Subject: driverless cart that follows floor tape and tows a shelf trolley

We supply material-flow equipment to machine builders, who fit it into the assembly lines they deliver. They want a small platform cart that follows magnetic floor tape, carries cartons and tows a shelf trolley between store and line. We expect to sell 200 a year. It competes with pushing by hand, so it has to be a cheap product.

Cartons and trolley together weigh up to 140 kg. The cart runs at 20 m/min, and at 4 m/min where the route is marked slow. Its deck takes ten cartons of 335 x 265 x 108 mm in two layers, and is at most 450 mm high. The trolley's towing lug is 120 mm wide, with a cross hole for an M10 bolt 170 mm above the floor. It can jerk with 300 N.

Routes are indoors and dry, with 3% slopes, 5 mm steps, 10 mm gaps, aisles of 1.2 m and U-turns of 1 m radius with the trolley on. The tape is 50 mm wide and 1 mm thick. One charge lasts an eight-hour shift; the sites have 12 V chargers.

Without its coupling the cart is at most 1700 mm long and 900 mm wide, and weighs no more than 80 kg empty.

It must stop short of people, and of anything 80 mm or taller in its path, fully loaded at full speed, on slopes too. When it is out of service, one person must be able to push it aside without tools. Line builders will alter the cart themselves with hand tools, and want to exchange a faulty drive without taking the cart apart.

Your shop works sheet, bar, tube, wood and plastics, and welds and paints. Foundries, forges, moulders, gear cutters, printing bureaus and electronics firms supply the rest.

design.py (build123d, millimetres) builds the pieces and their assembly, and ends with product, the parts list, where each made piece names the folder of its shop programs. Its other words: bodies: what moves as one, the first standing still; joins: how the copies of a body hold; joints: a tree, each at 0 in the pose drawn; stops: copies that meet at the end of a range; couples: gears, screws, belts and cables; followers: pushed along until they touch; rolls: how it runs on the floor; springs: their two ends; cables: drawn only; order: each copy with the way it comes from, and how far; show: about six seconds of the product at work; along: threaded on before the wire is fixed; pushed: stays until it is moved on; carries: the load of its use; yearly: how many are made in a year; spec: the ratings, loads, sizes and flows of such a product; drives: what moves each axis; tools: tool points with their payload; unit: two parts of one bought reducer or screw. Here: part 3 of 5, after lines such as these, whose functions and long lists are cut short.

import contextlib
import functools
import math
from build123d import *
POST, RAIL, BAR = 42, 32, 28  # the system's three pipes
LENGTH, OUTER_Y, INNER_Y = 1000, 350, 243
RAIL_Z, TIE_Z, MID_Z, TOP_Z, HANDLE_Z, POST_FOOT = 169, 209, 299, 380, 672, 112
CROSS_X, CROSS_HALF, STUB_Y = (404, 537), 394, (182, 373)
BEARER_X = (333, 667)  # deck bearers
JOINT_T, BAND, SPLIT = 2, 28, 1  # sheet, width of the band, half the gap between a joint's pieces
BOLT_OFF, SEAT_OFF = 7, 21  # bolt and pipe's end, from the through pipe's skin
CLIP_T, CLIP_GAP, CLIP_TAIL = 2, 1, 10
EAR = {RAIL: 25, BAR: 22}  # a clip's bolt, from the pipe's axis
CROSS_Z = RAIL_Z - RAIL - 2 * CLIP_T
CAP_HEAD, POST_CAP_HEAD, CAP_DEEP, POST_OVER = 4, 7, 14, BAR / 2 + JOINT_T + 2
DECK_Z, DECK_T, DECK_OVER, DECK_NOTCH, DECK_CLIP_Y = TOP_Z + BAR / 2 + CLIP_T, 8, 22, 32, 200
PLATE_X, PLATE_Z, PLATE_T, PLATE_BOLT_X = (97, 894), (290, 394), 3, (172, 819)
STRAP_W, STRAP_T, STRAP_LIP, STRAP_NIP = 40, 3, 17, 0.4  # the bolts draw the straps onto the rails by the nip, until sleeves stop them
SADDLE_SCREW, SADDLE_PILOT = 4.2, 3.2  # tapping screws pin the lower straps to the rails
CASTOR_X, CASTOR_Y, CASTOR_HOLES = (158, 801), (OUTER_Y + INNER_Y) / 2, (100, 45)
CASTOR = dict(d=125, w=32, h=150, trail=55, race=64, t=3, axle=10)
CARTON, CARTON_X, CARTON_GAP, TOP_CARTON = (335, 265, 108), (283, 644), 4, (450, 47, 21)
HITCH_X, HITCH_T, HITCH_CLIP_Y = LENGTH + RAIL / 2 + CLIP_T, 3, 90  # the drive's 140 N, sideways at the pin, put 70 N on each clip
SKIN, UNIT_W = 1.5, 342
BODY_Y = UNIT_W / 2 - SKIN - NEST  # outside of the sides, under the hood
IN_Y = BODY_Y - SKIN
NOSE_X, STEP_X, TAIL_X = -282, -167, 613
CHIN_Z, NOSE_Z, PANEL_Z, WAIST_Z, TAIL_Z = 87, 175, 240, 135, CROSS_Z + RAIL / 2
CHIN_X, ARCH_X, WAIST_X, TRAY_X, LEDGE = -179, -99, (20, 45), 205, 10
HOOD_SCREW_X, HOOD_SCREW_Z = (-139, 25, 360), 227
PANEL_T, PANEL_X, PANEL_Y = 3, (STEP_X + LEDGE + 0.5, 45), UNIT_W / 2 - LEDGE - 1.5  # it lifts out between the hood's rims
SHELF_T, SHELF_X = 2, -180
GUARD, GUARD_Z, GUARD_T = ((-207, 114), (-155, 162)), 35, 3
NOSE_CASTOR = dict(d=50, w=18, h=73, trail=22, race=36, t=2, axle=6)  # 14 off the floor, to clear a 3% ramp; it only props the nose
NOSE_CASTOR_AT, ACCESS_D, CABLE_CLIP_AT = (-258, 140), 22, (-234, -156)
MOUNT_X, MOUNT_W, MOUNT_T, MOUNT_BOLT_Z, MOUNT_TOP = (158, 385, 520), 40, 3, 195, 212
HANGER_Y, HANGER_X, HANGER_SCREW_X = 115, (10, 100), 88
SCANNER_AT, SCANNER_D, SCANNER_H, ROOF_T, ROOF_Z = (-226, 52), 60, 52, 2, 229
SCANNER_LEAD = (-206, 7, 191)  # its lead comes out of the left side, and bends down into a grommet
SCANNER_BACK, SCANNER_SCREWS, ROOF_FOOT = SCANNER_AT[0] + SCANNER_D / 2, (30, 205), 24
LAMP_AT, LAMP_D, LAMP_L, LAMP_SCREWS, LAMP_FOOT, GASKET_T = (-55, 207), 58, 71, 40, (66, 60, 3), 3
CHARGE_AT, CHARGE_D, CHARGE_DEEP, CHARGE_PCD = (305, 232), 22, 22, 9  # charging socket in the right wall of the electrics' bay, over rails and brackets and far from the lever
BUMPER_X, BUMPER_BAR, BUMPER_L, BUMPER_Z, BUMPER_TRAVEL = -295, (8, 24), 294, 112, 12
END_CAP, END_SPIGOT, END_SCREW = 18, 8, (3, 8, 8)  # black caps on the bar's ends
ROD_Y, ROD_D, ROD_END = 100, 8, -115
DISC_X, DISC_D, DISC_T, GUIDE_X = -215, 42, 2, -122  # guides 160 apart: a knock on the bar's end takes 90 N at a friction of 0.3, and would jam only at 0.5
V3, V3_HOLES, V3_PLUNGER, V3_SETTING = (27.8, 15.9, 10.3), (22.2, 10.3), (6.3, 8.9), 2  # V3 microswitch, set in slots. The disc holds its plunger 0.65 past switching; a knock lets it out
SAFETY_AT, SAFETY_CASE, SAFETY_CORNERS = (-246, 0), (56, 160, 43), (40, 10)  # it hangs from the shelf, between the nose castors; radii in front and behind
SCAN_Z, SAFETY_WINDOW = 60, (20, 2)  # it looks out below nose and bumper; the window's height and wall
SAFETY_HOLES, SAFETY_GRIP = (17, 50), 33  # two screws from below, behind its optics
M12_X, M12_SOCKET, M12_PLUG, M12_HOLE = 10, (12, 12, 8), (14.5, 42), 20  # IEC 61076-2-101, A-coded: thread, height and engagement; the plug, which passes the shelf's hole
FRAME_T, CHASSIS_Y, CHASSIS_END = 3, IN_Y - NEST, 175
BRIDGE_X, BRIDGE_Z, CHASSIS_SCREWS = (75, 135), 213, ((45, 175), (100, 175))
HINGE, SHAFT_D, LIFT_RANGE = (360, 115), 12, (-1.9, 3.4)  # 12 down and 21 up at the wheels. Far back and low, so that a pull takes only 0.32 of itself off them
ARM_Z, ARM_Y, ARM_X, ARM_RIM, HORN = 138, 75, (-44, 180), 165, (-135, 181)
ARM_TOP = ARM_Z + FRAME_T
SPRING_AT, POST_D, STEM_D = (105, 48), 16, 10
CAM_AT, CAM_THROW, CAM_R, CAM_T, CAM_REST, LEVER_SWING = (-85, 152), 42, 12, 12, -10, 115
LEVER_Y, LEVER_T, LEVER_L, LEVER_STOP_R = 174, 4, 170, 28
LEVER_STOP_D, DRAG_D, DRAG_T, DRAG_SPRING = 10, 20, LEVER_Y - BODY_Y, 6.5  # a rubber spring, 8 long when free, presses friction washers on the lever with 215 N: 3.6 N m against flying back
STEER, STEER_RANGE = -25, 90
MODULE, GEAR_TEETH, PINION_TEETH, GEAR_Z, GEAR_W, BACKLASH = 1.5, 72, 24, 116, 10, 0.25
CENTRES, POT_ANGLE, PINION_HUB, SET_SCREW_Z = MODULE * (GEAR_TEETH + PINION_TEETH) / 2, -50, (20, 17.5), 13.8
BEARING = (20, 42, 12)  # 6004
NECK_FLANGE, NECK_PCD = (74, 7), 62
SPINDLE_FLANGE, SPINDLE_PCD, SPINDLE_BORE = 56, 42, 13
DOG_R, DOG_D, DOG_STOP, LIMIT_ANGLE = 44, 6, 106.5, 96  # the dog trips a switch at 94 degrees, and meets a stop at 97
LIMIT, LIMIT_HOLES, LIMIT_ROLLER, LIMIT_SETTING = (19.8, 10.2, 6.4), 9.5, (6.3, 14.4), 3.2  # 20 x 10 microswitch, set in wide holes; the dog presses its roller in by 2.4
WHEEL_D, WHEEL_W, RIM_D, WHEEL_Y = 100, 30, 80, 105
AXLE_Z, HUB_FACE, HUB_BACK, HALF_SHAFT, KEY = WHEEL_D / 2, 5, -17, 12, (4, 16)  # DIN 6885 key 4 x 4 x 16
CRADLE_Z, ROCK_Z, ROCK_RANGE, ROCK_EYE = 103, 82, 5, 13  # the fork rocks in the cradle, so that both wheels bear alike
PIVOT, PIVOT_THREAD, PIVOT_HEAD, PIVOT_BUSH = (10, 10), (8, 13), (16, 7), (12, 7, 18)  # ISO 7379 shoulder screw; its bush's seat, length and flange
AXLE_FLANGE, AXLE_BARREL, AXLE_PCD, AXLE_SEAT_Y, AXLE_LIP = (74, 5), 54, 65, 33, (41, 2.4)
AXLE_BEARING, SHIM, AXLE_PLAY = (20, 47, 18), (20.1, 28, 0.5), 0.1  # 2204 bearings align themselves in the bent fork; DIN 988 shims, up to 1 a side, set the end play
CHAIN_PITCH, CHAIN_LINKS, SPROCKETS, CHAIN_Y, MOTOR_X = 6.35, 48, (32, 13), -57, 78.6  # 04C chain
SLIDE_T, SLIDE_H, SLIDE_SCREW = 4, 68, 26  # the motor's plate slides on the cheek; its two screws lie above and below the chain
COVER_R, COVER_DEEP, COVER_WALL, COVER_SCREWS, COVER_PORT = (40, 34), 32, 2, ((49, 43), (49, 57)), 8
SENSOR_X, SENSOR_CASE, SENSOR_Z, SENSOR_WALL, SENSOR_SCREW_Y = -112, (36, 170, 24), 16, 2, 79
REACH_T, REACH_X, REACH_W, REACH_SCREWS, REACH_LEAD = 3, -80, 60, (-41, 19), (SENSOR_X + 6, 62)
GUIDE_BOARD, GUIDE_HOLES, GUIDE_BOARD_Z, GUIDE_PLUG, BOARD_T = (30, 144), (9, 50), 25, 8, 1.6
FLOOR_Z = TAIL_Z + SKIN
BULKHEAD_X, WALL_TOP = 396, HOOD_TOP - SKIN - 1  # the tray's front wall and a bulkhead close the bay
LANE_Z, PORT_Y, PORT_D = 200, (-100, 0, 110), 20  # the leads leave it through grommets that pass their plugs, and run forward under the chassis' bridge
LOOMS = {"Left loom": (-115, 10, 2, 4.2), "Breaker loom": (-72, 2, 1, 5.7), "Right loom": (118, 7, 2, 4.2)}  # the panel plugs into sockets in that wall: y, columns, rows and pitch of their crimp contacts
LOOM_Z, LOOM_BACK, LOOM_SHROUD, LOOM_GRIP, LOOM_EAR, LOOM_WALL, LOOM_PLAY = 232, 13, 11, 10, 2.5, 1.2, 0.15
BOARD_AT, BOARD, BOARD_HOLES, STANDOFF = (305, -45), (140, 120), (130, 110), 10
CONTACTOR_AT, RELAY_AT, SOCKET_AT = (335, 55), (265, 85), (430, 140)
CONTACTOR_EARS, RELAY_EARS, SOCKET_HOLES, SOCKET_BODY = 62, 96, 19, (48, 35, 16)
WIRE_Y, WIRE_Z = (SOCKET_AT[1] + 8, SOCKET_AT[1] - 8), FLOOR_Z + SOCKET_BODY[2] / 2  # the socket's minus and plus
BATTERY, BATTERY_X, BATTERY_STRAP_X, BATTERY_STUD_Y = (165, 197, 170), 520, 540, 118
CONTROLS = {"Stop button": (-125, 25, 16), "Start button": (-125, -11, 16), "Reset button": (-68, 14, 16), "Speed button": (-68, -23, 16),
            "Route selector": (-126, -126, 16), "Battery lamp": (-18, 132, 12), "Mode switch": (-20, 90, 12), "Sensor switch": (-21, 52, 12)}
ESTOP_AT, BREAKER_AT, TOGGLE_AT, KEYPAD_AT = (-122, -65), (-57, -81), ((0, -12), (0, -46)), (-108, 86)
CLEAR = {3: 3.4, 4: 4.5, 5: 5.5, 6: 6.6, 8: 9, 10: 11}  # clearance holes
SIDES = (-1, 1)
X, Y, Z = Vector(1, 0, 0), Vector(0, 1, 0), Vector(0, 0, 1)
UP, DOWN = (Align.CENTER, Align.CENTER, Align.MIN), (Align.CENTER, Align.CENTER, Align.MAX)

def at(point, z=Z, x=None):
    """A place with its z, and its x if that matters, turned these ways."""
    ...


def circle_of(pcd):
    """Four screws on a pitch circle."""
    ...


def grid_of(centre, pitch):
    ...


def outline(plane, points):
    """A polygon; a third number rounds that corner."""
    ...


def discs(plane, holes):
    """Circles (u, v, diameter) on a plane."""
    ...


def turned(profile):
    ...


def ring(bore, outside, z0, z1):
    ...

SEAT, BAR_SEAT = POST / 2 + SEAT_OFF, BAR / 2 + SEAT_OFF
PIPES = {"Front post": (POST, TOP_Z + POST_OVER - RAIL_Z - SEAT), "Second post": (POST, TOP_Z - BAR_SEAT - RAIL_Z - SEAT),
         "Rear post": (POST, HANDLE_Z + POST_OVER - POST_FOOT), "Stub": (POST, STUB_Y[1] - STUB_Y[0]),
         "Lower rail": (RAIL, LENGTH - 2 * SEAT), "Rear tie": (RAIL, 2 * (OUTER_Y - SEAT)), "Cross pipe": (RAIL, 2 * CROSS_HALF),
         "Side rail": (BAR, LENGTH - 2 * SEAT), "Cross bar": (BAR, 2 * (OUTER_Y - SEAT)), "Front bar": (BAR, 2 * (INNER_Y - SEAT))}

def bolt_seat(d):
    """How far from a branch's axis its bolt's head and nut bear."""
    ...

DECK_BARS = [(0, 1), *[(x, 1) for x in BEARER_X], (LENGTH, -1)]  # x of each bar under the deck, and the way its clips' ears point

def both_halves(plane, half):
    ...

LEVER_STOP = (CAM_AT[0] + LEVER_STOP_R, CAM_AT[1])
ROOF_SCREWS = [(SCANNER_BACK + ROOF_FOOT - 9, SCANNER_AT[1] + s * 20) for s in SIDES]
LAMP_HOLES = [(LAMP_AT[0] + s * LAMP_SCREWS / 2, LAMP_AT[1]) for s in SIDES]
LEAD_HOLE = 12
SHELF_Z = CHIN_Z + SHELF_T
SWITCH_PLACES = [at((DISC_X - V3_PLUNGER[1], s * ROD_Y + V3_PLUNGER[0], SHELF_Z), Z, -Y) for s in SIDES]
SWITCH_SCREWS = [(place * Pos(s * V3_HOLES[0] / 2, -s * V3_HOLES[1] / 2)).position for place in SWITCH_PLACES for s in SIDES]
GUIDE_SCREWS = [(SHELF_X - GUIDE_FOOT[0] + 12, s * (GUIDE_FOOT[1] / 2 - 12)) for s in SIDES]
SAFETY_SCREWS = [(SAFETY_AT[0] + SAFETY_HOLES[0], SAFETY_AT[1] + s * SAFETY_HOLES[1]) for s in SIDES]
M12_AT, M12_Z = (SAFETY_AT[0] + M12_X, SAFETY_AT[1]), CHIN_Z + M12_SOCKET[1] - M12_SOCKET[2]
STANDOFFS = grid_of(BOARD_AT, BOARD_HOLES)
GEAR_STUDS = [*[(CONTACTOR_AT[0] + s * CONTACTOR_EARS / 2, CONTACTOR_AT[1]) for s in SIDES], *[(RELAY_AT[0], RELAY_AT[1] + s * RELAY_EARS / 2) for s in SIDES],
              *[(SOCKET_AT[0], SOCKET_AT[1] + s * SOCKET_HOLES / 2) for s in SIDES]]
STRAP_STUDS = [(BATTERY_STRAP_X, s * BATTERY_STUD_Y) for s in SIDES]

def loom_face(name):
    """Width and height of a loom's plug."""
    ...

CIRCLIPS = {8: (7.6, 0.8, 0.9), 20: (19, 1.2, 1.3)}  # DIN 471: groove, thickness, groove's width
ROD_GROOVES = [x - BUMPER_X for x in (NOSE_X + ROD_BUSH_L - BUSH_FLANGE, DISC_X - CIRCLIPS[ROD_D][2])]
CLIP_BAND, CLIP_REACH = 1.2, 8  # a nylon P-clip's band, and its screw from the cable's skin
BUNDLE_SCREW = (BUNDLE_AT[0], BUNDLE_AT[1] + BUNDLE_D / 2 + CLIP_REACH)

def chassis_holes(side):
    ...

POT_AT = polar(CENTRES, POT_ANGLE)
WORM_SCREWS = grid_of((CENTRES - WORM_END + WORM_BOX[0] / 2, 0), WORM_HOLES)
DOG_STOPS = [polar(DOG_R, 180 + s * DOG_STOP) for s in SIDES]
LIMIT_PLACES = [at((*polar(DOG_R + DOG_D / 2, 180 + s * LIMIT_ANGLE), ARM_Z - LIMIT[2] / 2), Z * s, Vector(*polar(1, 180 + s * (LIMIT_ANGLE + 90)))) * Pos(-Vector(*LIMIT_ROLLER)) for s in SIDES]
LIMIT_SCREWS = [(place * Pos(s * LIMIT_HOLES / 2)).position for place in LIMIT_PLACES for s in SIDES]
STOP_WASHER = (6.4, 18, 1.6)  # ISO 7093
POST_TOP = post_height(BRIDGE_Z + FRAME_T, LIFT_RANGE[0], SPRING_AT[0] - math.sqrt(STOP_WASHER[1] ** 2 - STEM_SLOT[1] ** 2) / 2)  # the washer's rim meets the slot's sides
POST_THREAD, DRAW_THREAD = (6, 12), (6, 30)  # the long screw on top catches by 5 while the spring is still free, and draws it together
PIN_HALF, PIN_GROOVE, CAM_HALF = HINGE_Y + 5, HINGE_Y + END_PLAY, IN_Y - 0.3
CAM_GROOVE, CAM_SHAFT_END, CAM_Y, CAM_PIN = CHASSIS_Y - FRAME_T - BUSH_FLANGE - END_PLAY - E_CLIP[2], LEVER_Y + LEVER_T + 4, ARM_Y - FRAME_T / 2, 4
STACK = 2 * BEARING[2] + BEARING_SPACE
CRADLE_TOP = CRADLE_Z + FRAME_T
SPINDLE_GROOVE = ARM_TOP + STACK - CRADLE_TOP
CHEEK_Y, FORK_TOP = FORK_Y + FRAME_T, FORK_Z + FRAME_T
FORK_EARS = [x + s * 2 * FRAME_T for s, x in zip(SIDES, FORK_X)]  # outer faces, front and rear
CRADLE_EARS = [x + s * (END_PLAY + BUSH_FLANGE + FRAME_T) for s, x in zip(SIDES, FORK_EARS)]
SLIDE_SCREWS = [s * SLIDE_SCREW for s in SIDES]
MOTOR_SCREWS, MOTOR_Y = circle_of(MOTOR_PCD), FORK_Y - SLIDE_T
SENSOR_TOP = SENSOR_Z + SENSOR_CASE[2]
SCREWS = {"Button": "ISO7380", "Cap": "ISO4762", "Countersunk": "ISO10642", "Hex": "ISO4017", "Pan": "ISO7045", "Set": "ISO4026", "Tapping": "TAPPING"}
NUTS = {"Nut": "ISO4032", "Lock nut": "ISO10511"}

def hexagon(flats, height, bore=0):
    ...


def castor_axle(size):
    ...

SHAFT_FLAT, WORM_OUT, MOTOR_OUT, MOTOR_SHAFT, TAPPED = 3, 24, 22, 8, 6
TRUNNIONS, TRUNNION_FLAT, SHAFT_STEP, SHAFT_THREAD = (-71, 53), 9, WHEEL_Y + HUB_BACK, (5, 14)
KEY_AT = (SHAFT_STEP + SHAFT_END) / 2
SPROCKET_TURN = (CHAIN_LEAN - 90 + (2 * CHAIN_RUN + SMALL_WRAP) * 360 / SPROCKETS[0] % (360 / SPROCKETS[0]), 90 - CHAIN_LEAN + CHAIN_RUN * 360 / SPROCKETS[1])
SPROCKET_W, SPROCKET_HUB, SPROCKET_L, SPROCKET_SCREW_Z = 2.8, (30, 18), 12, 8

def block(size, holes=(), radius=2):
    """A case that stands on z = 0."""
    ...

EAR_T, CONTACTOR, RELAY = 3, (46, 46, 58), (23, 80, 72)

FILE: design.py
def eared(size, foot, holes):
    with BuildPart() as part:
        add(block(size))
        add(block((*foot, EAR_T), [(x, y, CLEAR[4]) for x, y in holes]))
    return part.part


def make_contactor():
    with BuildPart() as contactor:
        add(eared(CONTACTOR, (CONTACTOR_EARS + 12, 20), [(s * CONTACTOR_EARS / 2, 0) for s in SIDES]))
        extrude(discs(Plane.XY.offset(CONTACTOR[2]), [(s * 12, 0, 6) for s in SIDES]), amount=10)
    return contactor.part


def make_safety_relay():
    return eared(RELAY, (RELAY[0], RELAY_EARS + 12), [(0, s * RELAY_EARS / 2) for s in SIDES])


def make_battery_socket():
    with BuildPart() as socket:
        add(block(SOCKET_BODY, [(0, s * SOCKET_HOLES / 2, CLEAR[4]) for s in SIDES]))
        with Locations((SOCKET_BODY[0] / 2, 0, SOCKET_BODY[2] / 2)):
            Box(32, 30.2, 11.2, mode=Mode.SUBTRACT)
    return socket.part


def make_battery_plug():
    with BuildPart() as plug:
        with Locations((SOCKET_BODY[0] / 2, 0, SOCKET_BODY[2] / 2)):
            Box(31, 30, 11)
            Box(32, SOCKET_BODY[1], SOCKET_BODY[2] - 1, align=(Align.MIN, Align.CENTER, Align.CENTER))
    return plug.part


BARB, CATCH_Z, LATCH_W = 0.7, 6, 4


def make_loom_socket(name):
    """Its flange lies on the wall, at z = 0, and two sprung ears snap in behind. The plug's latch takes the catch on +y; a rib keys the plug."""
    wide, high = loom_face(name)
    side, ear, top = wide / 2, wide / 2 + LOOM_EAR, high / 2 + LOOM_WALL
    arm = [(side, -LOOM_BACK), (ear, -LOOM_BACK), (ear, -3 * SKIN), (ear + BARB, -SKIN), (ear, -SKIN), (ear, -0.3), (ear - 1, -0.3), (ear - 1, 2 - LOOM_BACK), (side, 2 - LOOM_BACK)]
    with BuildPart() as socket:
        Box(wide, high, LOOM_BACK, align=DOWN)
        Box(2 * (ear + LOOM_WALL), 2 * top, LOOM_WALL, align=UP)
        Box(2 * (side + LOOM_WALL), 2 * top, LOOM_SHROUD, align=UP)
        with BuildSketch(Plane.XY.offset(LOOM_WALL)):
            Rectangle(wide + 0.1, high + 0.1)
            with Locations((0, -high / 2)):
                Rectangle(1, 2, mode=Mode.SUBTRACT)
        extrude(amount=LOOM_SHROUD, mode=Mode.SUBTRACT)
        for s in SIDES:
            extrude(outline(Plane.XZ, [(s * x, z) for x, z in arm]), amount=LATCH_W / 2, both=True)
        extrude(outline(Plane.YZ, [(top, CATCH_Z), (top + BARB, CATCH_Z), (top, CATCH_Z + 3)]), amount=LATCH_W / 2, both=True)
    return socket.part


def make_loom_plug(name):
    """Drawn plugged in; a finger on the latch's tail rocks its hook open."""
    wide, high = loom_face(name)
    end, root, hook = LOOM_SHROUD + LOOM_GRIP, LOOM_SHROUD + 1, high / 2 + LOOM_WALL + LOOM_PLAY
    under, back = hook + BARB, hook + BARB + LOOM_WALL
    with BuildPart() as plug:
        with BuildSketch(Plane.XY.offset(LOOM_WALL)):
            Rectangle(wide, high)
            with Locations((0, -high / 2)):
                Rectangle(1.2, 2.2, mode=Mode.SUBTRACT)
        extrude(amount=end - LOOM_WALL)
        extrude(outline(Plane.YZ, [(high / 2, root), (under, root), (under, CATCH_Z), (hook, CATCH_Z), (under, CATCH_Z - 2), (back, CATCH_Z - 2), (back, end), (under, end),
                                   (under, root + LOOM_WALL), (high / 2, root + LOOM_WALL)]), amount=LATCH_W / 2, both=True)
    return plug.part


WINDOW_Z, WINDOW_END = (24, 36), 16


def scanner_section(z0, z1, inset=0):
    r = SCANNER_D / 2 - inset
    with BuildPart() as part:
        with BuildSketch(Plane.XY.offset(z0)):
            Circle(r)
            Rectangle(r, 2 * r, align=(Align.MIN, Align.CENTER))
        extrude(amount=z1 - z0)
    return part.part


SCANNER_TAPPED = [(SCANNER_D / 2, s * SCANNER_SCREWS[0] / 2, SCANNER_SCREWS[1] - NOSE_Z) for s in SIDES]


def make_scanner_window():
    with BuildPart() as window:
        add(scanner_section(*WINDOW_Z))
        add(scanner_section(*WINDOW_Z, 2), mode=Mode.SUBTRACT)
        with Locations((WINDOW_END, 0)):
            Box(SCANNER_D, 2 * SCANNER_D, 3 * SCANNER_H, align=(Align.MIN, Align.CENTER, Align.CENTER), mode=Mode.SUBTRACT)
    return window.part


def make_scanner():
    with BuildPart() as scanner:
        add(scanner_section(0, SCANNER_H))
        add(make_scanner_window(), mode=Mode.SUBTRACT)
        extrude(discs(Plane.YZ.offset(SCANNER_D / 2), [(y, z, 4) for _, y, z in SCANNER_TAPPED]), amount=-8, mode=Mode.SUBTRACT)
    return scanner.part


def safety_section(z, inset=0):
    deep, wide, _ = SAFETY_CASE
    return both_halves(Plane.XY.offset(z), [(s * (deep / 2 - inset), wide / 2 - inset, r - inset) for s, r in zip(SIDES, SAFETY_CORNERS)])


def make_safety_scanner_window():
    high, wall = SAFETY_WINDOW
    with BuildPart() as window:
        for inset, mode in ((0, Mode.ADD), (wall, Mode.SUBTRACT)):
            extrude(safety_section(SCAN_Z - CHIN_Z, inset), amount=high / 2, both=True, mode=mode)
        split(bisect_by=Plane.YZ, keep=Keep.BOTTOM)
    return window.part


def make_safety_scanner():
    """It hangs from z = 0 and looks toward -x; its socket stands up through the shelf."""
    high, (d, socket, _) = SAFETY_CASE[2], M12_SOCKET
    with BuildPart() as scanner:
        extrude(safety_section(0), amount=high, dir=-Z)
        add(make_safety_scanner_window(), mode=Mode.SUBTRACT)
        with Locations(*[at((SAFETY_HOLES[0], s * SAFETY_HOLES[1], -high), -Z) for s in SIDES]):
            CounterBoreHole(CLEAR[4] / 2, 4, high - SAFETY_GRIP)
        extrude(discs(Plane.XY, [(M12_X, 0, d)]), amount=socket)
        chamfer(scanner.edges().group_by(Axis.Z)[-1], 0.5)
    return scanner.part


def make_safety_scanner_plug():
    """Its nut and its moulded grip are drawn as one, without the contacts"""
    (across, long), (d, _, deep) = M12_PLUG, M12_SOCKET
    return turned([(0, deep), (d / 2, deep), (d / 2, 0), (across / 2, 0, 0.3), (across / 2, long, 3), (0, long)])


LAMP_BASE, LAMP_THREAD, LAMP_SKIRT, LAMP_TAPPED = 34, 50, 6, 10
LAMP_BOSS_D, LAMP_BOSS = 8, 2.6  # its screws' bosses bear on the sheet, with the gasket squeezed by 13%


def make_lamp_base():
    with BuildPart() as base:
        add(turned([(0, 3), (LEAD_HOLE / 2 + 3, 3), (LEAD_HOLE / 2 + 3, 0), (LAMP_D / 2, 0), (LAMP_D / 2, LAMP_BASE, 1), (0, LAMP_BASE)]))
        add(block(LAMP_FOOT, [(0, 0, LEAD_HOLE + 6)], 6))
        extrude(discs(Plane.XY.offset(LAMP_BASE), [(0, 0, LAMP_THREAD)]), amount=-LAMP_SKIRT - 2, mode=Mode.SUBTRACT)
        extrude(discs(Plane.XY, [(s * LAMP_SCREWS / 2, 0, LAMP_BOSS_D) for s in SIDES]), amount=-LAMP_BOSS)
        extrude(discs(Plane.XY, [(s * LAMP_SCREWS / 2, 0, 4) for s in SIDES]), amount=LAMP_TAPPED, both=True, mode=Mode.SUBTRACT)
    return base.part


def make_lamp_gasket():
    return block((*LAMP_FOOT[:2], GASKET_T), [(0, 0, LEAD_HOLE + 6), *[(s * LAMP_SCREWS / 2, 0, LAMP_BOSS_D + 0.5) for s in SIDES]], 6)


def make_lamp_lens():
    r = LAMP_D / 2 - 2
    with BuildPart() as lens:
        revolve(outline(Plane.XZ, [(r, LAMP_BASE), (r - 2, LAMP_L, 6), (0, LAMP_L), (0, LAMP_L - 2), (r - 4, LAMP_L - 2, 4), (r - 4, LAMP_BASE)]), Axis.Z)
        add(ring(2 * r - 8, LAMP_THREAD, LAMP_BASE - LAMP_SKIRT, LAMP_BASE))
    return lens.part


BEZEL, BARREL = 4, 10
CONTROL_DEEP = {6: 20, 12: 24, 16: 30, 22: 45}


def make_control(d, wide, high=BEZEL):
    """A switch or lamp whose threaded barrel goes through the panel, on z = 0."""
    return turned([(0, high), (wide / 2, high, 0.6), (wide / 2, 0), (d / 2, 0), (d / 2, -BARREL), (d / 2 - 1, -BARREL), (d / 2 - 1, -CONTROL_DEEP[d]), (0, -CONTROL_DEEP[d])])


def make_charging_socket():
    """Its contacts are sunk, since the battery keeps them live; a notch keys the plug."""
    r = CHARGE_D / 2
    with BuildPart() as socket:
        add(turned([(0, BEZEL), (r + 3, BEZEL, 0.6), (r + 3, 0), (r, 0), (r, -BARREL), (r - 1, -BARREL), (r - 1, -CHARGE_DEEP), (0, -CHARGE_DEEP)]))
        with BuildSketch(Plane.XY.offset(BEZEL)):
            Circle(r - 1.5)
            Circle(r - 3, mode=Mode.SUBTRACT)
            with PolarLocations(CHARGE_PCD / 2, 3):
                Circle(1.6)
            with Locations((3 - r, 0)):
                Circle(1.2)
        extrude(amount=-BARREL, mode=Mode.SUBTRACT)
    return socket.part


PANEL_NUTS = {6: (8, 2), 10: (14, 2.5), 12: (15, 3), 16: (19, 3), 22: (27, 5)}


def make_panel_nut(d):
    return hexagon(*PANEL_NUTS[d], d)


def make_button():
    return turned([(0, BEZEL), (11.5, BEZEL), (11.5, BEZEL + 5, 1.2), (0, BEZEL + 5)])


def make_handle(long, wide, high):
    with BuildPart() as handle:
        with BuildSketch(Plane.XY.offset(BEZEL)):
            SlotOverall(long, wide)
        extrude(amount=high, taper=5)
    return handle.part


ESTOP_COLLAR = 11


def make_mushroom():
    with BuildPart() as head:
        revolve(outline(Plane.XZ, [(0, ESTOP_COLLAR), (11, ESTOP_COLLAR), (11, 18), (19, 20, 1), (19, 31, 5), (0, 33)]), Axis.Z)
    return head.part


def make_toggle():
    with BuildPart() as toggle:
        add(make_control(6, 10, 2))
        add(turned([(0, 2), (3, 2), (3, 5), (1, 5), (1.5, 15, 0.8), (0, 15)]))
    return toggle.part


LEGEND_T, BREAKER_PLATE, KEYPAD = 1, (66, 96), (44, 96)


def make_breaker_plate():
    with BuildPart() as plate:
        with BuildSketch():
            with Locations((-4, -4)):
                RectangleRounded(*BREAKER_PLATE, 3)
            Circle(6.1, mode=Mode.SUBTRACT)
        extrude(amount=LEGEND_T)
    return plate.part


def make_keypad():
    with BuildPart() as keypad:
        add(block((*KEYPAD, LEGEND_T), radius=3))
        with BuildSketch(Plane.XY.offset(LEGEND_T)):
            with GridLocations(13.5, 22, 3, 4):
                RectangleRounded(10, 17, 2)
        extrude(amount=0.8)
    return keypad.part


def make_carton():
    """Drawn empty, though its goods are the load that the deck carries"""
    long, wide, high = CARTON
    with BuildPart() as carton:
        Box(long, wide, high, align=UP)
        with Locations((0, 0, 3)):
            Box(long - 6, wide - 6, high - 6, align=UP, mode=Mode.SUBTRACT)
        with Locations((0, 0, high)):
            Box(long - 6, 1.5, 8, mode=Mode.SUBTRACT)  # between the flaps
    return carton.part


# ======================================================================== Places, in the order of assembly
PLACES, BODIES, JOINS, ORDER, STANDARD = {}, {"frame": []}, [], [[]], {}
HOME = Location()


def new(name, place=HOME, body="frame"):
    """One more copy of a piece; gives its name."""
    PLACES.setdefault(name, []).append(place)
    BODIES.setdefault(body, []).append(f"{name}-{len(PLACES[name])}")
    return BODIES[body][-1]


def step(copies, way, travel, then=(), **more):
    """then: the further moves of the way out, where one straight move doesn't lead there."""
    moves = [[round(v, 2) for v in move] for move in (Vector(way) * travel, *then)]
    route = {"path": moves} if then else {"from": [round(v, 4) for v in way], "travel": round(travel, 1)}
    ORDER[-1].append({"put": copies, **(route if ORDER[-1] else {}), **more})
    return copies


def put(name, *places, way=None, travel=40, body="frame", then=()):
    """Copies that come from one way, or each along its own z."""
    ways = {}
    for place in places or [HOME]:
        ways.setdefault(tuple(round(v, 4) for v in (place.z_axis.direction if way is None else way)), []).append(new(name, place, body))
    return [copy for way, copies in ways.items() for copy in step(copies, way, travel, then)]


def join(copies, other, kind):
    JOINS.extend([copy, other, kind] for copy in copies)
    return copies


@contextlib.contextmanager
def aside(name, way, travel, **more):
    """What is put inside this block is built as a group, and then comes in as one."""
    ORDER.append([])
    yield
    steps = ORDER.pop()
    GROUPS.append({"group": name, "steps": steps})
    step(["@" + name], way, travel, **more)


GROUPS = []


def screws(kind, d, length, *places, **route):
    """Machine screws that have no lock nut go in with thread-locker."""
    size = f"{d}x{length}" if kind == "Tapping" else f"M{d}x{length}"
    STANDARD[f"{kind} screw {size}"] = f"{SCREWS[kind]} {size}"
    return put(f"{kind} screw {size}", *places, travel=length + 4, **route)


def nuts(d, *places, kind="Lock nut", **route):
    STANDARD[f"{kind} M{d}"] = f"{NUTS[kind]} M{d}"
    return put(f"{kind} M{d}", *places, **route)


def bolts(kind, d, length, grip, *places, nut="Lock nut", held_from=None, then=(), body="frame"):
    """Screws with a nut at the far side of the grip; where it has no room to run on, it is held there first."""
    far = [place * at((0, 0, -grip), -Z, X) for place in places]
    if held_from:
        nuts(d, *far, kind=nut, way=held_from, travel=30, then=then, body=body)
    screws(kind, d, length, *places, body=body)
    if not held_from:
        nuts(d, *far, kind=nut, travel=length - grip + 3, then=then, body=body)


def pressed(name, sheet, *places, way=None, travel=10, body="frame"):
    return join(put(name, *places, way=way, travel=travel, body=body), sheet, "press")


def snapped(name, sheet, *places, body="frame"):
    return join(put(name, *places, travel=10, body=body), sheet, "snap")


# ---- Frame
EARS = 2 * CLIP_T + CLIP_GAP


def clip_at(point, tangent, ears):
    """A clip whose straight ear lies on this side of its pipe, and points this way."""
    return at(point, -tangent, ears)


def under_ears(clip, d, plate):
    return clip * at((EAR[d], 0, -d / 2 - CLIP_T - plate), -Z, X)


def over_ears(clip, d, plate=0):
    return clip * Pos(EAR[d], 0, CLIP_GAP + CLIP_T + plate - d / 2)


def lay(name, start, way, clips=()):
    """A pipe goes into the jig, with its clips slid on."""
    d, length = PIPES[name]
    if not clips:
        return put(name, at(start, way), way=Z)[0]
    with aside(f"{name.lower()} {len(PLACES.get(name, [])) + 1}", Z, 60):
        copy, = put(name, at(start, way, -Z))
        for place in sorted(clips, key=lambda p: p.position.dot(way)):
            join(put(f"Clip {d}", place, way=way, travel=length + BAND - (place.position - Vector(start)).dot(way)), copy, "clamp")
    return copy


def size_of(copy):
    return PIPES[copy.rsplit("-", 1)[0]][0]


TEE_BOLT, CORNER_BOLT = {BAR: 35, RAIL: 40, POST: 50}, {BAR: 30, RAIL: 35, POST: 45}


def tee(through, branch, point, toward, head):
    place, d = at(point, toward.cross(head), toward), size_of(branch)
    for half, way in ((place, head), (place * Rot(180, 0, 0), -head)):
        copy = put(f"Tee half {size_of(through)}x{d}", half, way=way, travel=40)
        for other in (through, branch):
            join(copy, other, "clamp")
    bolts("Button", 6, TEE_BOLT[d], 2 * bolt_seat(d), place * at((size_of(through) / 2 + BOLT_OFF, bolt_seat(d), 0), Y, X))


def corner(through, first, second, point, a, b):
    place, sizes = at(point, a.cross(b), a), (size_of(first), size_of(second))
    seats = {s: [at(Vector(point) + along * (POST / 2 + BOLT_OFF) + across * s * bolt_seat(d), across * s, along) for d, along, across in zip(sizes, (a, b), (b, a))] for s in SIDES}
    outer, = put(f"Outer corner {sizes[0]}x{sizes[1]}", place, way=-(a + b).normalized(), travel=30)
    with aside(f"inside of {outer.lower()}", (a + b).normalized(), 30):
        inner, = put(f"Inner corner {sizes[0]}x{sizes[1]}", place)
        join(put("Weld nut M6", *seats[1], travel=2), inner, "weld")
    for other in (through, first, second):
        join([outer, inner], other, "clamp")
    for d, seat in zip(sizes, seats[-1]):
        screws("Button", 6, CORNER_BOLT[d], seat)


RAILS = [s * y for s in SIDES for y in (INNER_Y, OUTER_Y)]
CROSSINGS = {y: [clip_at((x + EAR[RAIL], y, RAIL_Z), -Z, Y * math.copysign(1, y)) for x in CROSS_X] for y in RAILS}
MOUNT_CLIPS = {s * INNER_Y: [clip_at((x, s * INNER_Y, RAIL_Z), -Z, -Y * s) for x in MOUNT_X] for s in SIDES}
HITCH_CLIPS = {z: [clip_at((LENGTH, s * HITCH_CLIP_Y, z), X, way) for s in SIDES] for z, way in ((RAIL_Z, -Z), (TIE_Z, Z))}
PLATE_CLIPS = {(s, z): [clip_at((x, s * OUTER_Y, z), Y * s, way) for x in PLATE_BOLT_X] for s in SIDES for z, way in ((MID_Z, Z), (TOP_Z, -Z))}
DECK_CLIPS = {x: [clip_at((x, s * DECK_CLIP_Y, TOP_Z), Z, X * way) for s in SIDES] for x, way in DECK_BARS}
HANGER_CLIPS = [clip_at((0, s * HANGER_Y, MID_Z), -Z, X) for s in SIDES]


def build_frame():
    for x in CROSS_X:
        cross = lay("Cross pipe", (x, -CROSS_HALF, CROSS_Z), Y, [clip_at((x, y + math.copysign(EAR[RAIL], y), CROSS_Z), Z, X) for y in RAILS])
        pressed("Rail cap", cross, *[at((x, s * CROSS_HALF, CROSS_Z), Y * s) for s in SIDES], travel=20)
    rail = {y: lay("Lower rail", (SEAT, y, RAIL_Z), X, CROSSINGS[y] + MOUNT_CLIPS.get(y, [])) for y in RAILS}
    bolts("Button", 6, 20, 2 * EARS, *[over_ears(clip, RAIL) for y in RAILS for clip in CROSSINGS[y]])
    tie = lay("Rear tie", (LENGTH, SEAT - OUTER_Y, RAIL_Z), Y, HITCH_CLIPS[RAIL_Z])
    front, second, rear = {}, {}, {}
    for s in SIDES:
        y, inner = s * OUTER_Y, s * INNER_Y
        stub = lay("Stub", (0, s * STUB_Y[0], RAIL_Z), Y * s)
        front[s], second[s], rear[s] = lay("Front post", (0, y, RAIL_Z + SEAT), Z), lay("Second post", (0, inner, RAIL_Z + SEAT), Z), lay("Rear post", (LENGTH, y, POST_FOOT), Z)
        corner(stub, front[s], rail[y], (0, y, RAIL_Z), Z, X)
        corner(stub, second[s], rail[inner], (0, inner, RAIL_Z), Z, X)
        corner(rear[s], rail[y], tie, (LENGTH, y, RAIL_Z), -X, -Y * s)
        tee(tie, rail[inner], (LENGTH, inner, RAIL_Z), -X, -Z)
        pressed("Stub cap", stub, at((0, s * STUB_Y[1], RAIL_Z), Y * s), travel=20)
    tie = lay("Rear tie", (LENGTH, SEAT - OUTER_Y, TIE_Z), Y, HITCH_CLIPS[TIE_Z])
    front_bar, rear_bar = lay("Front bar", (0, SEAT - INNER_Y, MID_Z), Y, HANGER_CLIPS), lay("Cross bar", (LENGTH, SEAT - OUTER_Y, MID_Z), Y)
    side = {(s, z): lay("Side rail", (SEAT, s * OUTER_Y, z), X, clips) for (s, z), clips in PLATE_CLIPS.items()}
    bar = {x: lay("Cross bar", (x, SEAT - OUTER_Y, TOP_Z), Y, clips) for x, clips in DECK_CLIPS.items()}
    handle = lay("Cross bar", (LENGTH, SEAT - OUTER_Y, HANDLE_Z), Y)
    for s in SIDES:
        y, inward = s * OUTER_Y, -Y * s
        tee(rear[s], tie, (LENGTH, y, TIE_Z), inward, X)
        tee(front[s], side[s, MID_Z], (0, y, MID_Z), X, -inward)
        tee(second[s], front_bar, (0, s * INNER_Y, MID_Z), inward, -X)
        corner(rear[s], side[s, MID_Z], rear_bar, (LENGTH, y, MID_Z), -X, inward)
        corner(front[s], side[s, TOP_Z], bar[0], (0, y, TOP_Z), X, inward)
        corner(rear[s], side[s, TOP_Z], bar[LENGTH], (LENGTH, y, TOP_Z), -X, inward)
        tee(bar[0], second[s], (0, s * INNER_Y, TOP_Z), -Z, -X)
        for x in BEARER_X:
            tee(side[s, TOP_Z], bar[x], (x, y, TOP_Z), inward, Z)
        tee(rear[s], handle, (LENGTH, y, HANDLE_Z), inward, X)
        pressed("Post cap", front[s], Pos(0, y, TOP_Z + POST_OVER), travel=20)
        pressed("Post cap", rear[s], Pos(LENGTH, y, HANDLE_Z + POST_OVER), travel=20)
        pressed("Foot cap", rear[s], at((LENGTH, y, POST_FOOT), -Z), travel=20)


def castor(top, fork, hub, tyre, size, place, name, swivels=True):
    wheel = place * at(castor_axle(size), Y, X)
    step([new(top, place), new(fork, place, f"{name} fork" if swivels else "frame"), new(hub, wheel, f"{name} wheel"), new(tyre, wheel, f"{name} wheel")], -Z, 30)


HAND = {-1: "left", 1: "right"}
CASTORS = {f"{end} {HAND[s]}": Pos(x, s * CASTOR_Y, CASTOR["h"]) for end, x in zip(("front", "rear"), CASTOR_X) for s in SIDES}
NOSE_CASTORS = {f"nose {HAND[s]}": Pos(NOSE_CASTOR_AT[0], s * NOSE_CASTOR_AT[1], CHIN_Z) for s in SIDES}


def build_castors():
    for name, place in CASTORS.items():
        centres = [Pos(place.position.X + s * CASTOR_HOLES[0] / 2, place.position.Y, RAIL_Z) for s in SIDES]
        holes = [Pos(x, y, RAIL_Z - RAIL / 2) for x, y in grid_of(tuple(place.position), CASTOR_HOLES)]
        straps = put("Castor saddle", *[centre * Rot(180, 0, 0) for centre in centres], travel=20)
        screws("Tapping", SADDLE_SCREW, 9.5, *[centre * at((0, y - CASTOR_Y, -RAIL / 2 - STRAP_T), -Z) for centre in centres for y in (INNER_Y, OUTER_Y)])
        put("Strap sleeve", *holes)
        straps = straps + put("Castor strap", *centres, travel=20)
        for k, y in enumerate(RAILS):
            if y * place.position.Y > 0:
                join(straps, f"Lower rail-{k + 1}", "clamp")
        kind = "Swivel castor" if name.startswith("front") else "Locked castor"
        castor(f"{kind} plate", f"{kind} fork", f"{kind} hub", f"{kind} tyre", CASTOR, place, name, kind == "Swivel castor")
        for s, pair in zip(SIDES, (holes[::2], holes[1::2])):
            bolts("Hex", 8, 55, RAIL + 2 * STRAP_T + CASTOR["t"], *[hole * Pos(0, 0, RAIL + STRAP_T) for hole in pair], then=[Y * s * 30, -Z * 150])


# ---- Drive unit
BOGIE = Rot(0, 0, STEER)


def cheek(s, x, z, y):
    """A place on the bogie's left (-1) or right side, looking outward."""
    return BOGIE * at((x, s * y, z), Y * s, X)


def bearing(place, inner, outer, way, travel, name="Bearing"):
    step([new(f"{name} inner ring", place, inner), new(f"{name} outer ring", place, outer)], way, travel)


def build_bogie():
    on = dict(body="bogie")
    put("Fork", BOGIE, body="axle")
    with aside("cradle", Z, 40):
        cradle, = put("Cradle", BOGIE, **on)
        pressed("Pivot bush", cradle, *[BOGIE * at((x - s * FRAME_T, 0, ROCK_Z), -X * s) for s, x in zip(SIDES, CRADLE_EARS)], **on)
    pivots = [BOGIE * at((x, 0, ROCK_Z), X * s) for s, x in zip(SIDES, FORK_EARS)]
    put("Pivot screw", *pivots, travel=30, body="axle")
    nuts(PIVOT_THREAD[0], *[pivot * at((0, 0, -FRAME_T), -Z, X) for pivot in pivots], travel=14, then=[-Z * 100], body="axle")
    bracket, = put("Sensor bracket", BOGIE, **on)
    snapped("Bracket grommet", bracket, BOGIE * Pos(REACH_LEAD[0], 0, SENSOR_TOP + REACH_T), BOGIE * at((REACH_X, 0, REACH_LEAD[1]), -X), **on)
    screws("Button", 4, 6, *[BOGIE * Pos(REACH_SCREWS[0], s * REACH_SCREWS[1], CRADLE_TOP + REACH_T) for s in SIDES], **on)
    with aside("guide sensor", -Z, 20):
        put("Sensor case", BOGIE * Pos(SENSOR_X, 0, SENSOR_Z), **on)
        put("Guide board", BOGIE * Pos(SENSOR_X, 0, GUIDE_BOARD_Z), **on)
        screws("Tapping", 2.9, 9.5, *[BOGIE * Pos(SENSOR_X + GUIDE_HOLES[0], s * GUIDE_HOLES[1], GUIDE_BOARD_Z + BOARD_T) for s in SIDES], **on)
    screws("Tapping", 2.9, 9.5, *[BOGIE * Pos(SENSOR_X, s * SENSOR_SCREW_Y, SENSOR_TOP + REACH_T) for s in SIDES], **on)
    spindle, = put("Spindle", BOGIE * Pos(0, 0, CRADLE_TOP), **on)
    gear, = put("Steering gear", BOGIE * Pos(0, 0, GEAR_Z), travel=70, **on)
    screws("Cap", 5, 20, *[BOGIE * at((x, y, CRADLE_Z), -Z) for x, y in circle_of(SPINDLE_PCD)], **on)
    pressed("Steering dog", gear, BOGIE * Pos(-DOG_R, 0, GEAR_Z), travel=15, **on)
    pressed("Lead grip", spindle, BOGIE * Pos(0, 0, CRADLE_Z), way=-Z, travel=20, **on)
    build_axle()


def build_axle():
    def slide_screw(z):
        seat = cheek(-1, MOTOR_X, AXLE_Z + z, CHEEK_Y)
        put("Washer M5", seat, travel=25, **on)
        screws("Cap", 5, 10, seat * Pos(0, 0, 1), **on)

    on = dict(body="axle")
    axle = Y.rotate(Axis.Z, STEER)
    chain = [cheek(-1, x, AXLE_Z, -CHAIN_Y) for x in (0, MOTOR_X)]
    large, small = chain[0] * Rot(0, 0, SPROCKET_TURN[0]), chain[1] * Rot(0, 0, SPROCKET_TURN[1]) * Rot(180, 0, 0)
    step([new("Differential", large * Pos(0, 0, CHAIN_Y) * Rot(180, 0, 0), "cage"), *[new(f"{HAND[s].capitalize()} half shaft", cheek(s, 0, AXLE_Z, 0), f"{HAND[s]} wheel") for s in SIDES]], -Z, 80)
    for s in SIDES:
        put("Shim", cheek(s, 0, AXLE_Z, AXLE_SEAT_Y), travel=85, body="cage")
        with aside(f"{HAND[s]} axle bearing", axle * s, 85):
            put("Axle housing", cheek(s, 0, AXLE_Z, CHEEK_Y), **on)
            bearing(cheek(s, 0, AXLE_Z, AXLE_SEAT_Y + SHIM[2]), "cage", "axle", -axle * s, 22, "Axle bearing")
        for x, z in circle_of(AXLE_PCD):
            bolts("Button", 4, 16, AXLE_FLANGE[1] + FRAME_T, cheek(s, x, AXLE_Z + z, CHEEK_Y + AXLE_FLANGE[1]), then=[axle.cross(Z) * x, -Z * 100], **on)
    face = cheek(-1, MOTOR_X, AXLE_Z, MOTOR_Y)
    with aside("traction motor", axle, 30):
        motor, _ = step([new("Traction motor", face, "axle"), new("Traction motor shaft", face * Rot(0, 0, SPROCKET_TURN[1]), "traction rotor")], axle, 30)
        put("Motor plate", face, travel=30, **on)
        screws("Countersunk", 4, 10, *[face * Pos(x, y, SLIDE_T) for x, y in MOTOR_SCREWS], **on)
    ORDER[-1].append({"put": join([new("Cable tie", BOGIE * at((MOTOR_X, 50, AXLE_Z), Y, Z), "axle")], motor, "tie"), "in_place": "tied"})
    slide_screw(SLIDE_SCREWS[1])  # finger-tight, until the chain is on
    for name, place, body, seat in (("Large sprocket", large, "cage", TRUNNION_FLAT), ("Small sprocket", small, "traction rotor", SHAFT_FLAT)):
        put(name, place, way=-axle, travel=60, body=body)
        screws("Set", 4, 6, place * at((seat + 6, 0, SPROCKET_SCREW_Z - SPROCKET_W / 2), X), body=body)
    ORDER[-1].append({"put": [new("Chain", chain[0], "axle")], "in_place": "wound"})
    slide_screw(SLIDE_SCREWS[0])  # the motor is pushed back to tension the chain, and both screws are tightened
    put("Chain cover", cheek(-1, 0, AXLE_Z, CHEEK_Y), travel=70, **on)
    bolts("Cap", 4, 40, COVER_DEEP + FRAME_T, *[cheek(-1, x, z, CHEEK_Y + COVER_DEEP) for x, z in COVER_SCREWS], **on)
    for s in SIDES:
        body, wheel = f"{HAND[s]} wheel", cheek(s, 0, AXLE_Z, WHEEL_Y)
        put("Key", cheek(s, 0, AXLE_Z, KEY_AT), way=wheel.x_axis.direction, travel=8, body=body)
        with aside(f"{HAND[s]} drive wheel", axle * s, 30):
            hub, = put("Wheel hub", wheel, body=body)
            ORDER[-1].append({"put": join([new("Drive tyre", wheel, body)], hub, "overmould"), "in_place": "poured"})  # injected round the hub
        put("Hub washer", wheel * Pos(0, 0, HUB_FACE), travel=15, body=body)
        screws("Cap", 5, 12, wheel * Pos(0, 0, HUB_FACE + 1), body=body)


PINION_TURN = 180 / PINION_TEETH

def build_arm():
    on = dict(body="arm")
    arm, = put("Swing arm", **on)
    tail, = join(put("Arm tail", way=-Z, **on), arm, "weld")
    pressed("Shaft bush", tail, *[at((HINGE[0], s * ARM_Y, HINGE[1]), Y * s) for s in SIDES], **on)
    with aside("neck", Z, 30):
        put("Spindle housing", Pos(0, 0, ARM_TOP), **on)
        bearing(Pos(0, 0, ARM_TOP + STACK - BEARING[2]), "bogie", "arm", -Z, STACK + 4)
        put("Bearing spacer", Pos(0, 0, ARM_TOP + BEARING[2]), way=-Z, travel=STACK, **on)
        put("Inner spacer", Pos(0, 0, ARM_TOP + BEARING[2]), way=-Z, travel=STACK, body="bogie")
        bearing(Pos(0, 0, ARM_TOP), "bogie", "arm", -Z, 16)
    screws("Button", 5, 10, *[at((x, y, ARM_Z), -Z) for x, y in circle_of(NECK_PCD)], **on)
    drive, sensor = Pos(CENTRES, 0, GEAR_Z) * Rot(0, 0, 180 + PINION_TURN), Pos(*POT_AT, GEAR_Z) * Rot(0, 0, POT_ANGLE + PINION_TURN)
    face = at((0, 0, ARM_TOP - GEAR_Z), -Z, X)
    step([new("Steering motor", at((CENTRES, 0, ARM_TOP), -Z, -X), "arm"), new("Steering motor shaft", drive * face, "steering rotor")], Z, 40)
    screws("Button", 4, 8, *[at((x, y, ARM_Z), -Z) for x, y in WORM_SCREWS], **on)
    step([new("Potentiometer", sensor * face, "arm"), new("Potentiometer shaft", sensor * face, "sensor rotor")], Z, 40)
    put("Panel nut M10", at((*POT_AT, ARM_Z), -Z), travel=25, **on)
    for name, place, body in (("Steering pinion", drive, "steering rotor"), ("Sensor pinion", sensor, "sensor rotor")):
        put(name, place, way=-Z, travel=25, body=body)
        screws("Set", 4, 6, place * at((SHAFT_FLAT + 6, 0, SET_SCREW_Z), X), body=body)
    put("Limit switch", *LIMIT_PLACES, way=-Z, travel=15, **on)
    washers = [Pos(p.X, p.Y, ARM_TOP) for p in LIMIT_SCREWS]
    put("Washer M2", *washers, travel=10, **on)
    bolts("Cap", 2, 12, 0.3 + FRAME_T + LIMIT[2], *[washer * Pos(0, 0, 0.3) for washer in washers], nut="Nut", **on)
    bolts("Cap", 5, 10, FRAME_T, *[at((x, y, ARM_Z), -Z) for x, y in DOG_STOPS], **on)
    posts = [Pos(SPRING_AT[0], s * SPRING_AT[1], ARM_TOP) for s in SIDES]
    put("Spring post", *posts, **on)
    screws("Button", 6, 12, *[post * at((0, 0, -FRAME_T), -Z) for post in posts], **on)
    with aside("bogie", -Z, 80):
        build_bogie()
    put("Circlip 20", Pos(0, 0, CRADLE_TOP + SPINDLE_GROOVE), travel=12, body="bogie")
    put("Lift spring", *posts, travel=POST_TOP + 5, **on)


def build_chassis():
    chassis, = put("Chassis")
    for s in SIDES:
        inside = [at((x, s * (CHASSIS_Y - FRAME_T), z), -Y * s) for x, z, d in chassis_holes(s)]
        join(put("Weld nut M8", inside[1], travel=10), chassis, "weld")
        pressed("Clinch nut M6", chassis, *inside[2:])
    pressed("Shaft bush", chassis, *[at((CAM_AT[0], s * (CHASSIS_Y - FRAME_T), CAM_AT[1]), -Y * s) for s in SIDES])
    put("Bundle clip", at((*BUNDLE_SCREW, BRIDGE_Z), -Z, X), travel=15)
    bolts("Button", 4, 12, FRAME_T + 2 * CLIP_BAND, Pos(*BUNDLE_SCREW, BRIDGE_Z + FRAME_T))


def build_suspension():
    """The arm is pinned while it hangs low, with its springs free; then the stop screws draw it up."""
    with aside("swing arm", -Z, 240):
        build_arm()
    pin, = put("Hinge pin", at((HINGE[0], 0, HINGE[1]), Y), travel=2 * PIN_HALF + 5)
    join(put("E-clip 10", *[at((HINGE[0], s * PIN_GROOVE, HINGE[1]), Y * s, Z) for s in SIDES], way=-Z, travel=20), pin, "snap")
    tops = [Pos(SPRING_AT[0], s * SPRING_AT[1], ARM_TOP + POST_TOP) for s in SIDES]
    put("Stop washer", *tops, travel=10, body="arm")
    screws("Button", *DRAW_THREAD, *[top * Pos(0, 0, STOP_WASHER[2]) for top in tops], body="arm")


LOOM_PLACES = {name: at((TRAY_X, y, LOOM_Z), -X, -Y) for name, (y, *_) in LOOMS.items()}


def build_body():
    """Welds the body, and presses its nuts and studs in; gives the nose's name."""
    left, = put("Left side", Pos(0, SKIN / 2 - BODY_Y))
    nose, = put("Nose", way=Y)
    pressed("Clinch nut M4", nose, *[at((x, y, NOSE_Z - SKIN), -Z) for x, y in ROOF_SCREWS])
    tray, shelf = [put(name, way=Y)[0] for name in ("Tray", "Shelf")]
    pressed("Clinch nut M4", shelf, *[Pos(x, y, SHELF_Z) for x, y in SAFETY_SCREWS])
    join(put("Battery stop", *[Pos(BATTERY_X + s * (BATTERY[0] + SHELF_T + 3) / 2, 0, FLOOR_Z) for s in SIDES]), tray, "weld")
    join(put("Hinge bracket", way=-Z), tray, "weld")
    wall, = join(put("Bulkhead", Pos(BULKHEAD_X)), tray, "weld")
    right, = put("Right side", Pos(0, BODY_Y - SKIN / 2), way=Y)
    join([nose, tray, shelf, wall], left, "weld"), join([nose, tray, shelf, wall], right, "weld"), join([shelf], nose, "weld")
    for s, side in zip(SIDES, (left, right)):
        a, b = [Vector(x, s * y, GUARD_Z) for x, y in GUARD]
        join(put("Wheel guard", at(a, Z, b - a), way=-Z), shelf, "weld")
        join(put("Weld nut M8", *[at((x, s * IN_Y, MOUNT_BOLT_Z), -Y * s) for x in MOUNT_X[1:]], travel=10), side, "weld")
        pressed("Clinch nut M4", side, at((HOOD_SCREW_X[2], s * IN_Y, HOOD_SCREW_Z), -Y * s))
    for name, places, travel in (("Standoff", STANDOFFS, 15), ("Short stud", GEAR_STUDS[:4], 15), ("Long stud", GEAR_STUDS[4:], 30), ("Strap stud", STRAP_STUDS, 20)):
        pressed(name, tray, *[Pos(x, y, TAIL_Z) for x, y in places], way=-Z, travel=travel)
    snapped("Wall grommet", tray, *[at((TRAY_X, y, LANE_Z), -X) for y in PORT_Y])
    for name, place in LOOM_PLACES.items():
        join(put(f"{name} socket", place, travel=LOOM_BACK + 3), tray, "snap")
    snapped("Grommet", wall, *[at((BULKHEAD_X + SKIN, y, WIRE_Z), X, Y) for y in WIRE_Y])
    return nose


def build_nose(nose):
    rods = [at((BUMPER_X, s * ROD_Y, BUMPER_Z), X) for s in SIDES]
    along = lambda x: [rod * Pos(0, 0, x - BUMPER_X) for rod in rods]
    put("Cable clip", at((*CABLE_CLIP_AT, NOSE_Z - SKIN), -Z, -X), travel=20, then=[X * 150])
    bolts("Button", 4, 10, SKIN + 2 * CLIP_BAND, Pos(*CABLE_CLIP_AT, NOSE_Z), then=[X * 150])
    for name, place in NOSE_CASTORS.items():
        castor("Nose castor stem", "Nose castor fork", "Nose castor hub", "Nose castor tyre", NOSE_CASTOR, place, name)
        nuts(10, place * Pos(0, 0, SHELF_T), travel=18)
        snapped("Hole plug", nose, place * Pos(0, 0, NOSE_Z - CHIN_Z))
    for place in SWITCH_PLACES:
        step([new("Bumper switch", place), new("Switch plunger", place * at((*V3_PLUNGER, V3[2] / 2), Y))], X, 90)
    bolts("Cap", 3, 16, V3[2] + SHELF_T, *[at(p - Z * SHELF_T, -Z) for p in SWITCH_SCREWS], nut="Nut")
    snapped("Rod bush", nose, *[place * Rot(180, 0, 0) for place in along(NOSE_X)])
    for s, rod in zip(SIDES, rods):
        with aside(f"{HAND[s]} bumper rod", X, 30):
            copy, = put("Bumper rod", rod, body="bumper")
            for x, end in ((BUMPER_X + ROD_GROOVES[0], BUMPER_X), (DISC_X - CIRCLIPS[ROD_D][1], ROD_END)):  # each over its own end of the rod
                join(put("Circlip 8", at((x, s * ROD_Y, BUMPER_Z), X, Z), way=X * math.copysign(1, end - x), travel=abs(end - x) + 3, body="bumper"), copy, "snap")
    put("Switch disc", *along(DISC_X), travel=105, body="bumper")
    put("Bumper spring", *along(DISC_X + DISC_T), travel=105)
    with aside("rod guide", X, 30):
        guide, = put("Rod guide")
        pressed("Clinch nut M4", guide, *[Pos(x, y, SHELF_Z + SKIN) for x, y in GUIDE_SCREWS])
        snapped("Rod bush", guide, *[place * Rot(180, 0, 0) for place in along(GUIDE_X)])
    screws("Button", 4, 8, *[at((x, y, CHIN_Z), -Z) for x, y in GUIDE_SCREWS])
    bar, = put("Bumper bar", Pos(BUMPER_X, 0, BUMPER_Z), way=-X, body="bumper")
    screws("Countersunk", 5, 16, *[place * Rot(180, 0, 0) for place in along(BUMPER_X - BUMPER_BAR[0])], body="bumper")
    join(put("Bumper strip", Pos(BUMPER_X - BUMPER_BAR[0], 0, BUMPER_Z), way=-X, body="bumper"), bar, "glue")
    ends = [at((BUMPER_X - BUMPER_BAR[0], s * BUMPER_L / 2, BUMPER_Z), Y * s, X) for s in SIDES]
    put("Bumper cap", *ends, travel=END_SPIGOT + 4, body="bumper")
    screws("Cap", END_SCREW[0], sum(END_SCREW[1:]), *[end * Pos(BUMPER_BAR[0] / 2, 0, END_SCREW[1]) for end in ends], body="bumper")
    step([new(name, Pos(*SAFETY_AT, CHIN_Z)) for name in ("Safety scanner", "Safety scanner window")], -Z, 20)
    screws("Cap", 4, 40, *[at((x, y, CHIN_Z - SAFETY_GRIP), -Z) for x, y in SAFETY_SCREWS])
    put("Safety scanner plug", Pos(*M12_AT, M12_Z), travel=M12_SOCKET[1], then=[X * 150])
    scanner, lamp = Pos(*SCANNER_AT, NOSE_Z), at((STEP_X, *LAMP_AT), -X, Y)
    snapped("Grommet", nose, Pos(*SCANNER_LEAD[:2], NOSE_Z), lamp)
    with aside("scanner", Z, 40):
        step([new("Scanner", scanner), new("Scanner window", scanner)], Z, 10)
        put("Scanner roof", Pos(0, SCANNER_AT[1]), way=X, travel=70)
        screws("Button", 4, 8, *[scanner * at((x + ROOF_T, y, z), X) for x, y, z in SCANNER_TAPPED])
    screws("Button", 4, 8, *[Pos(x, y, NOSE_Z + ROOF_T) for x, y in ROOF_SCREWS])
    put("Lamp gasket", lamp, travel=30)
    step([new(name, lamp * Pos(0, 0, LAMP_BOSS)) for name in ("Lamp base", "Lamp lens")], -X, 30)
    screws("Button", 4, 12, *[at((STEP_X + SKIN, y, z), X) for y, z in LAMP_HOLES], then=[X * 40, Z * 100])


CAM_SHAFT = at((CAM_AT[0], 0, CAM_AT[1]), Y, (-X).rotate(Axis.Y, CAM_REST))
DRAG_STACK = 2 * DRAG_T + LEVER_T + DRAG_SPRING


def build_lift():
    on = dict(body="lever")
    stop = at((LEVER_STOP[0], BODY_Y, LEVER_STOP[1]), Y)
    cam, = put("Cam", CAM_SHAFT * Pos(0, 0, CAM_Y), way=-Y, travel=30, then=[Z * 150], **on)
    with aside("cam shaft", Y, 2 * CAM_HALF + 20):
        cam_shaft, = put("Cam shaft", CAM_SHAFT, **on)
        lever, = join(put("Lever", CAM_SHAFT * Pos(0, 0, LEVER_Y), travel=15, **on), cam_shaft, "weld")
        pressed("Lever stud", lever, CAM_SHAFT * Pos(LEVER_L, 0, LEVER_Y), way=-Y, travel=16, **on)
        put("Knob", CAM_SHAFT * Pos(LEVER_L, 0, LEVER_Y + LEVER_T), travel=12, **on)
    pressed("Cam pin", cam, CAM_SHAFT * at((0, CAM_R, CAM_Y), -Y), travel=28, **on)
    join(put("E-clip 10", *[at((CAM_AT[0], s * CAM_GROOVE, CAM_AT[1]), Y * s, -Z) for s in SIDES], way=Z, travel=20, **on), cam_shaft, "snap")
    put("Friction washer", stop, way=X, travel=30)
    put("Lever stop", stop, travel=30)
    put("Friction washer", stop * Pos(0, 0, DRAG_T + LEVER_T), travel=20)
    put("Rubber spring", stop * Pos(0, 0, DRAG_STACK - DRAG_SPRING), travel=20)
    put("Stop washer", stop * Pos(0, 0, DRAG_STACK), travel=10)
    screws("Button", 6, 35, stop * Pos(0, 0, DRAG_STACK + STOP_WASHER[2]))


def build_electrics():
    put("Control board", Pos(*BOARD_AT, TAIL_Z + STANDOFF))
    screws("Pan", 3, 6, *[Pos(x, y, TAIL_Z + STANDOFF + BOARD_T) for x, y in STANDOFFS])
    put("Contactor", Pos(*CONTACTOR_AT, FLOOR_Z))
    put("Safety relay", Pos(*RELAY_AT, FLOOR_Z))
    step([new(name, Pos(*SOCKET_AT, FLOOR_Z)) for name in ("Battery socket", "Battery plug")], Z, 40)
    nuts(4, *[Pos(x, y, FLOOR_Z + high) for (x, y), high in zip(GEAR_STUDS, [EAR_T] * 4 + [SOCKET_BODY[2]] * 2)])
    put("Charging socket", at((CHARGE_AT[0], BODY_Y, CHARGE_AT[1]), Y, X), travel=30)
    put(f"Panel nut M{CHARGE_D}", at((CHARGE_AT[0], IN_Y, CHARGE_AT[1]), -Y, X), travel=CHARGE_DEEP + 3, then=[Z * 100])


CONTROL_PARTS = {"Stop button": ("Stop button body", "Stop button cap"), "Start button": ("Start button body", "Start button cap"), "Reset button": ("Reset button body", "Reset button cap"),
                 "Speed button": ("Speed button body", "Speed button cap"), "Route selector": ("Selector body", "Selector knob"), "Battery lamp": ("Battery lamp",),
                 "Mode switch": ("Rocker body", "Rocker"), "Sensor switch": ("Rocker body", "Rocker")}


def build_panel():
    def control(names, x, y, d, legend=0):
        step([new(name, Pos(x, y, PANEL_Z + legend)) for name in names], Z, CONTROL_DEEP[d] + 5)
        put(f"Panel nut M{d}", at((x, y, PANEL_Z - PANEL_T), -Z), travel=CONTROL_DEEP[d] + 5)

    panel, = put("Panel")
    join(put("Keypad", Pos(*KEYPAD_AT, PANEL_Z)), panel, "glue")
    put("Yellow ring", Pos(*ESTOP_AT, PANEL_Z))
    put("Breaker plate", Pos(*BREAKER_AT, PANEL_Z))
    for name, (x, y, d) in CONTROLS.items():
        control(CONTROL_PARTS[name], x, y, d)
    control(("Emergency stop body", "Emergency stop head"), *ESTOP_AT, 22, LEGEND_T)
    control(("Breaker",), *BREAKER_AT, 12, LEGEND_T)
    for x, y in TOGGLE_AT:
        control(("Toggle switch",), x, y, 6)


PANEL_TILT = 15  # its rear edge goes in under the hood
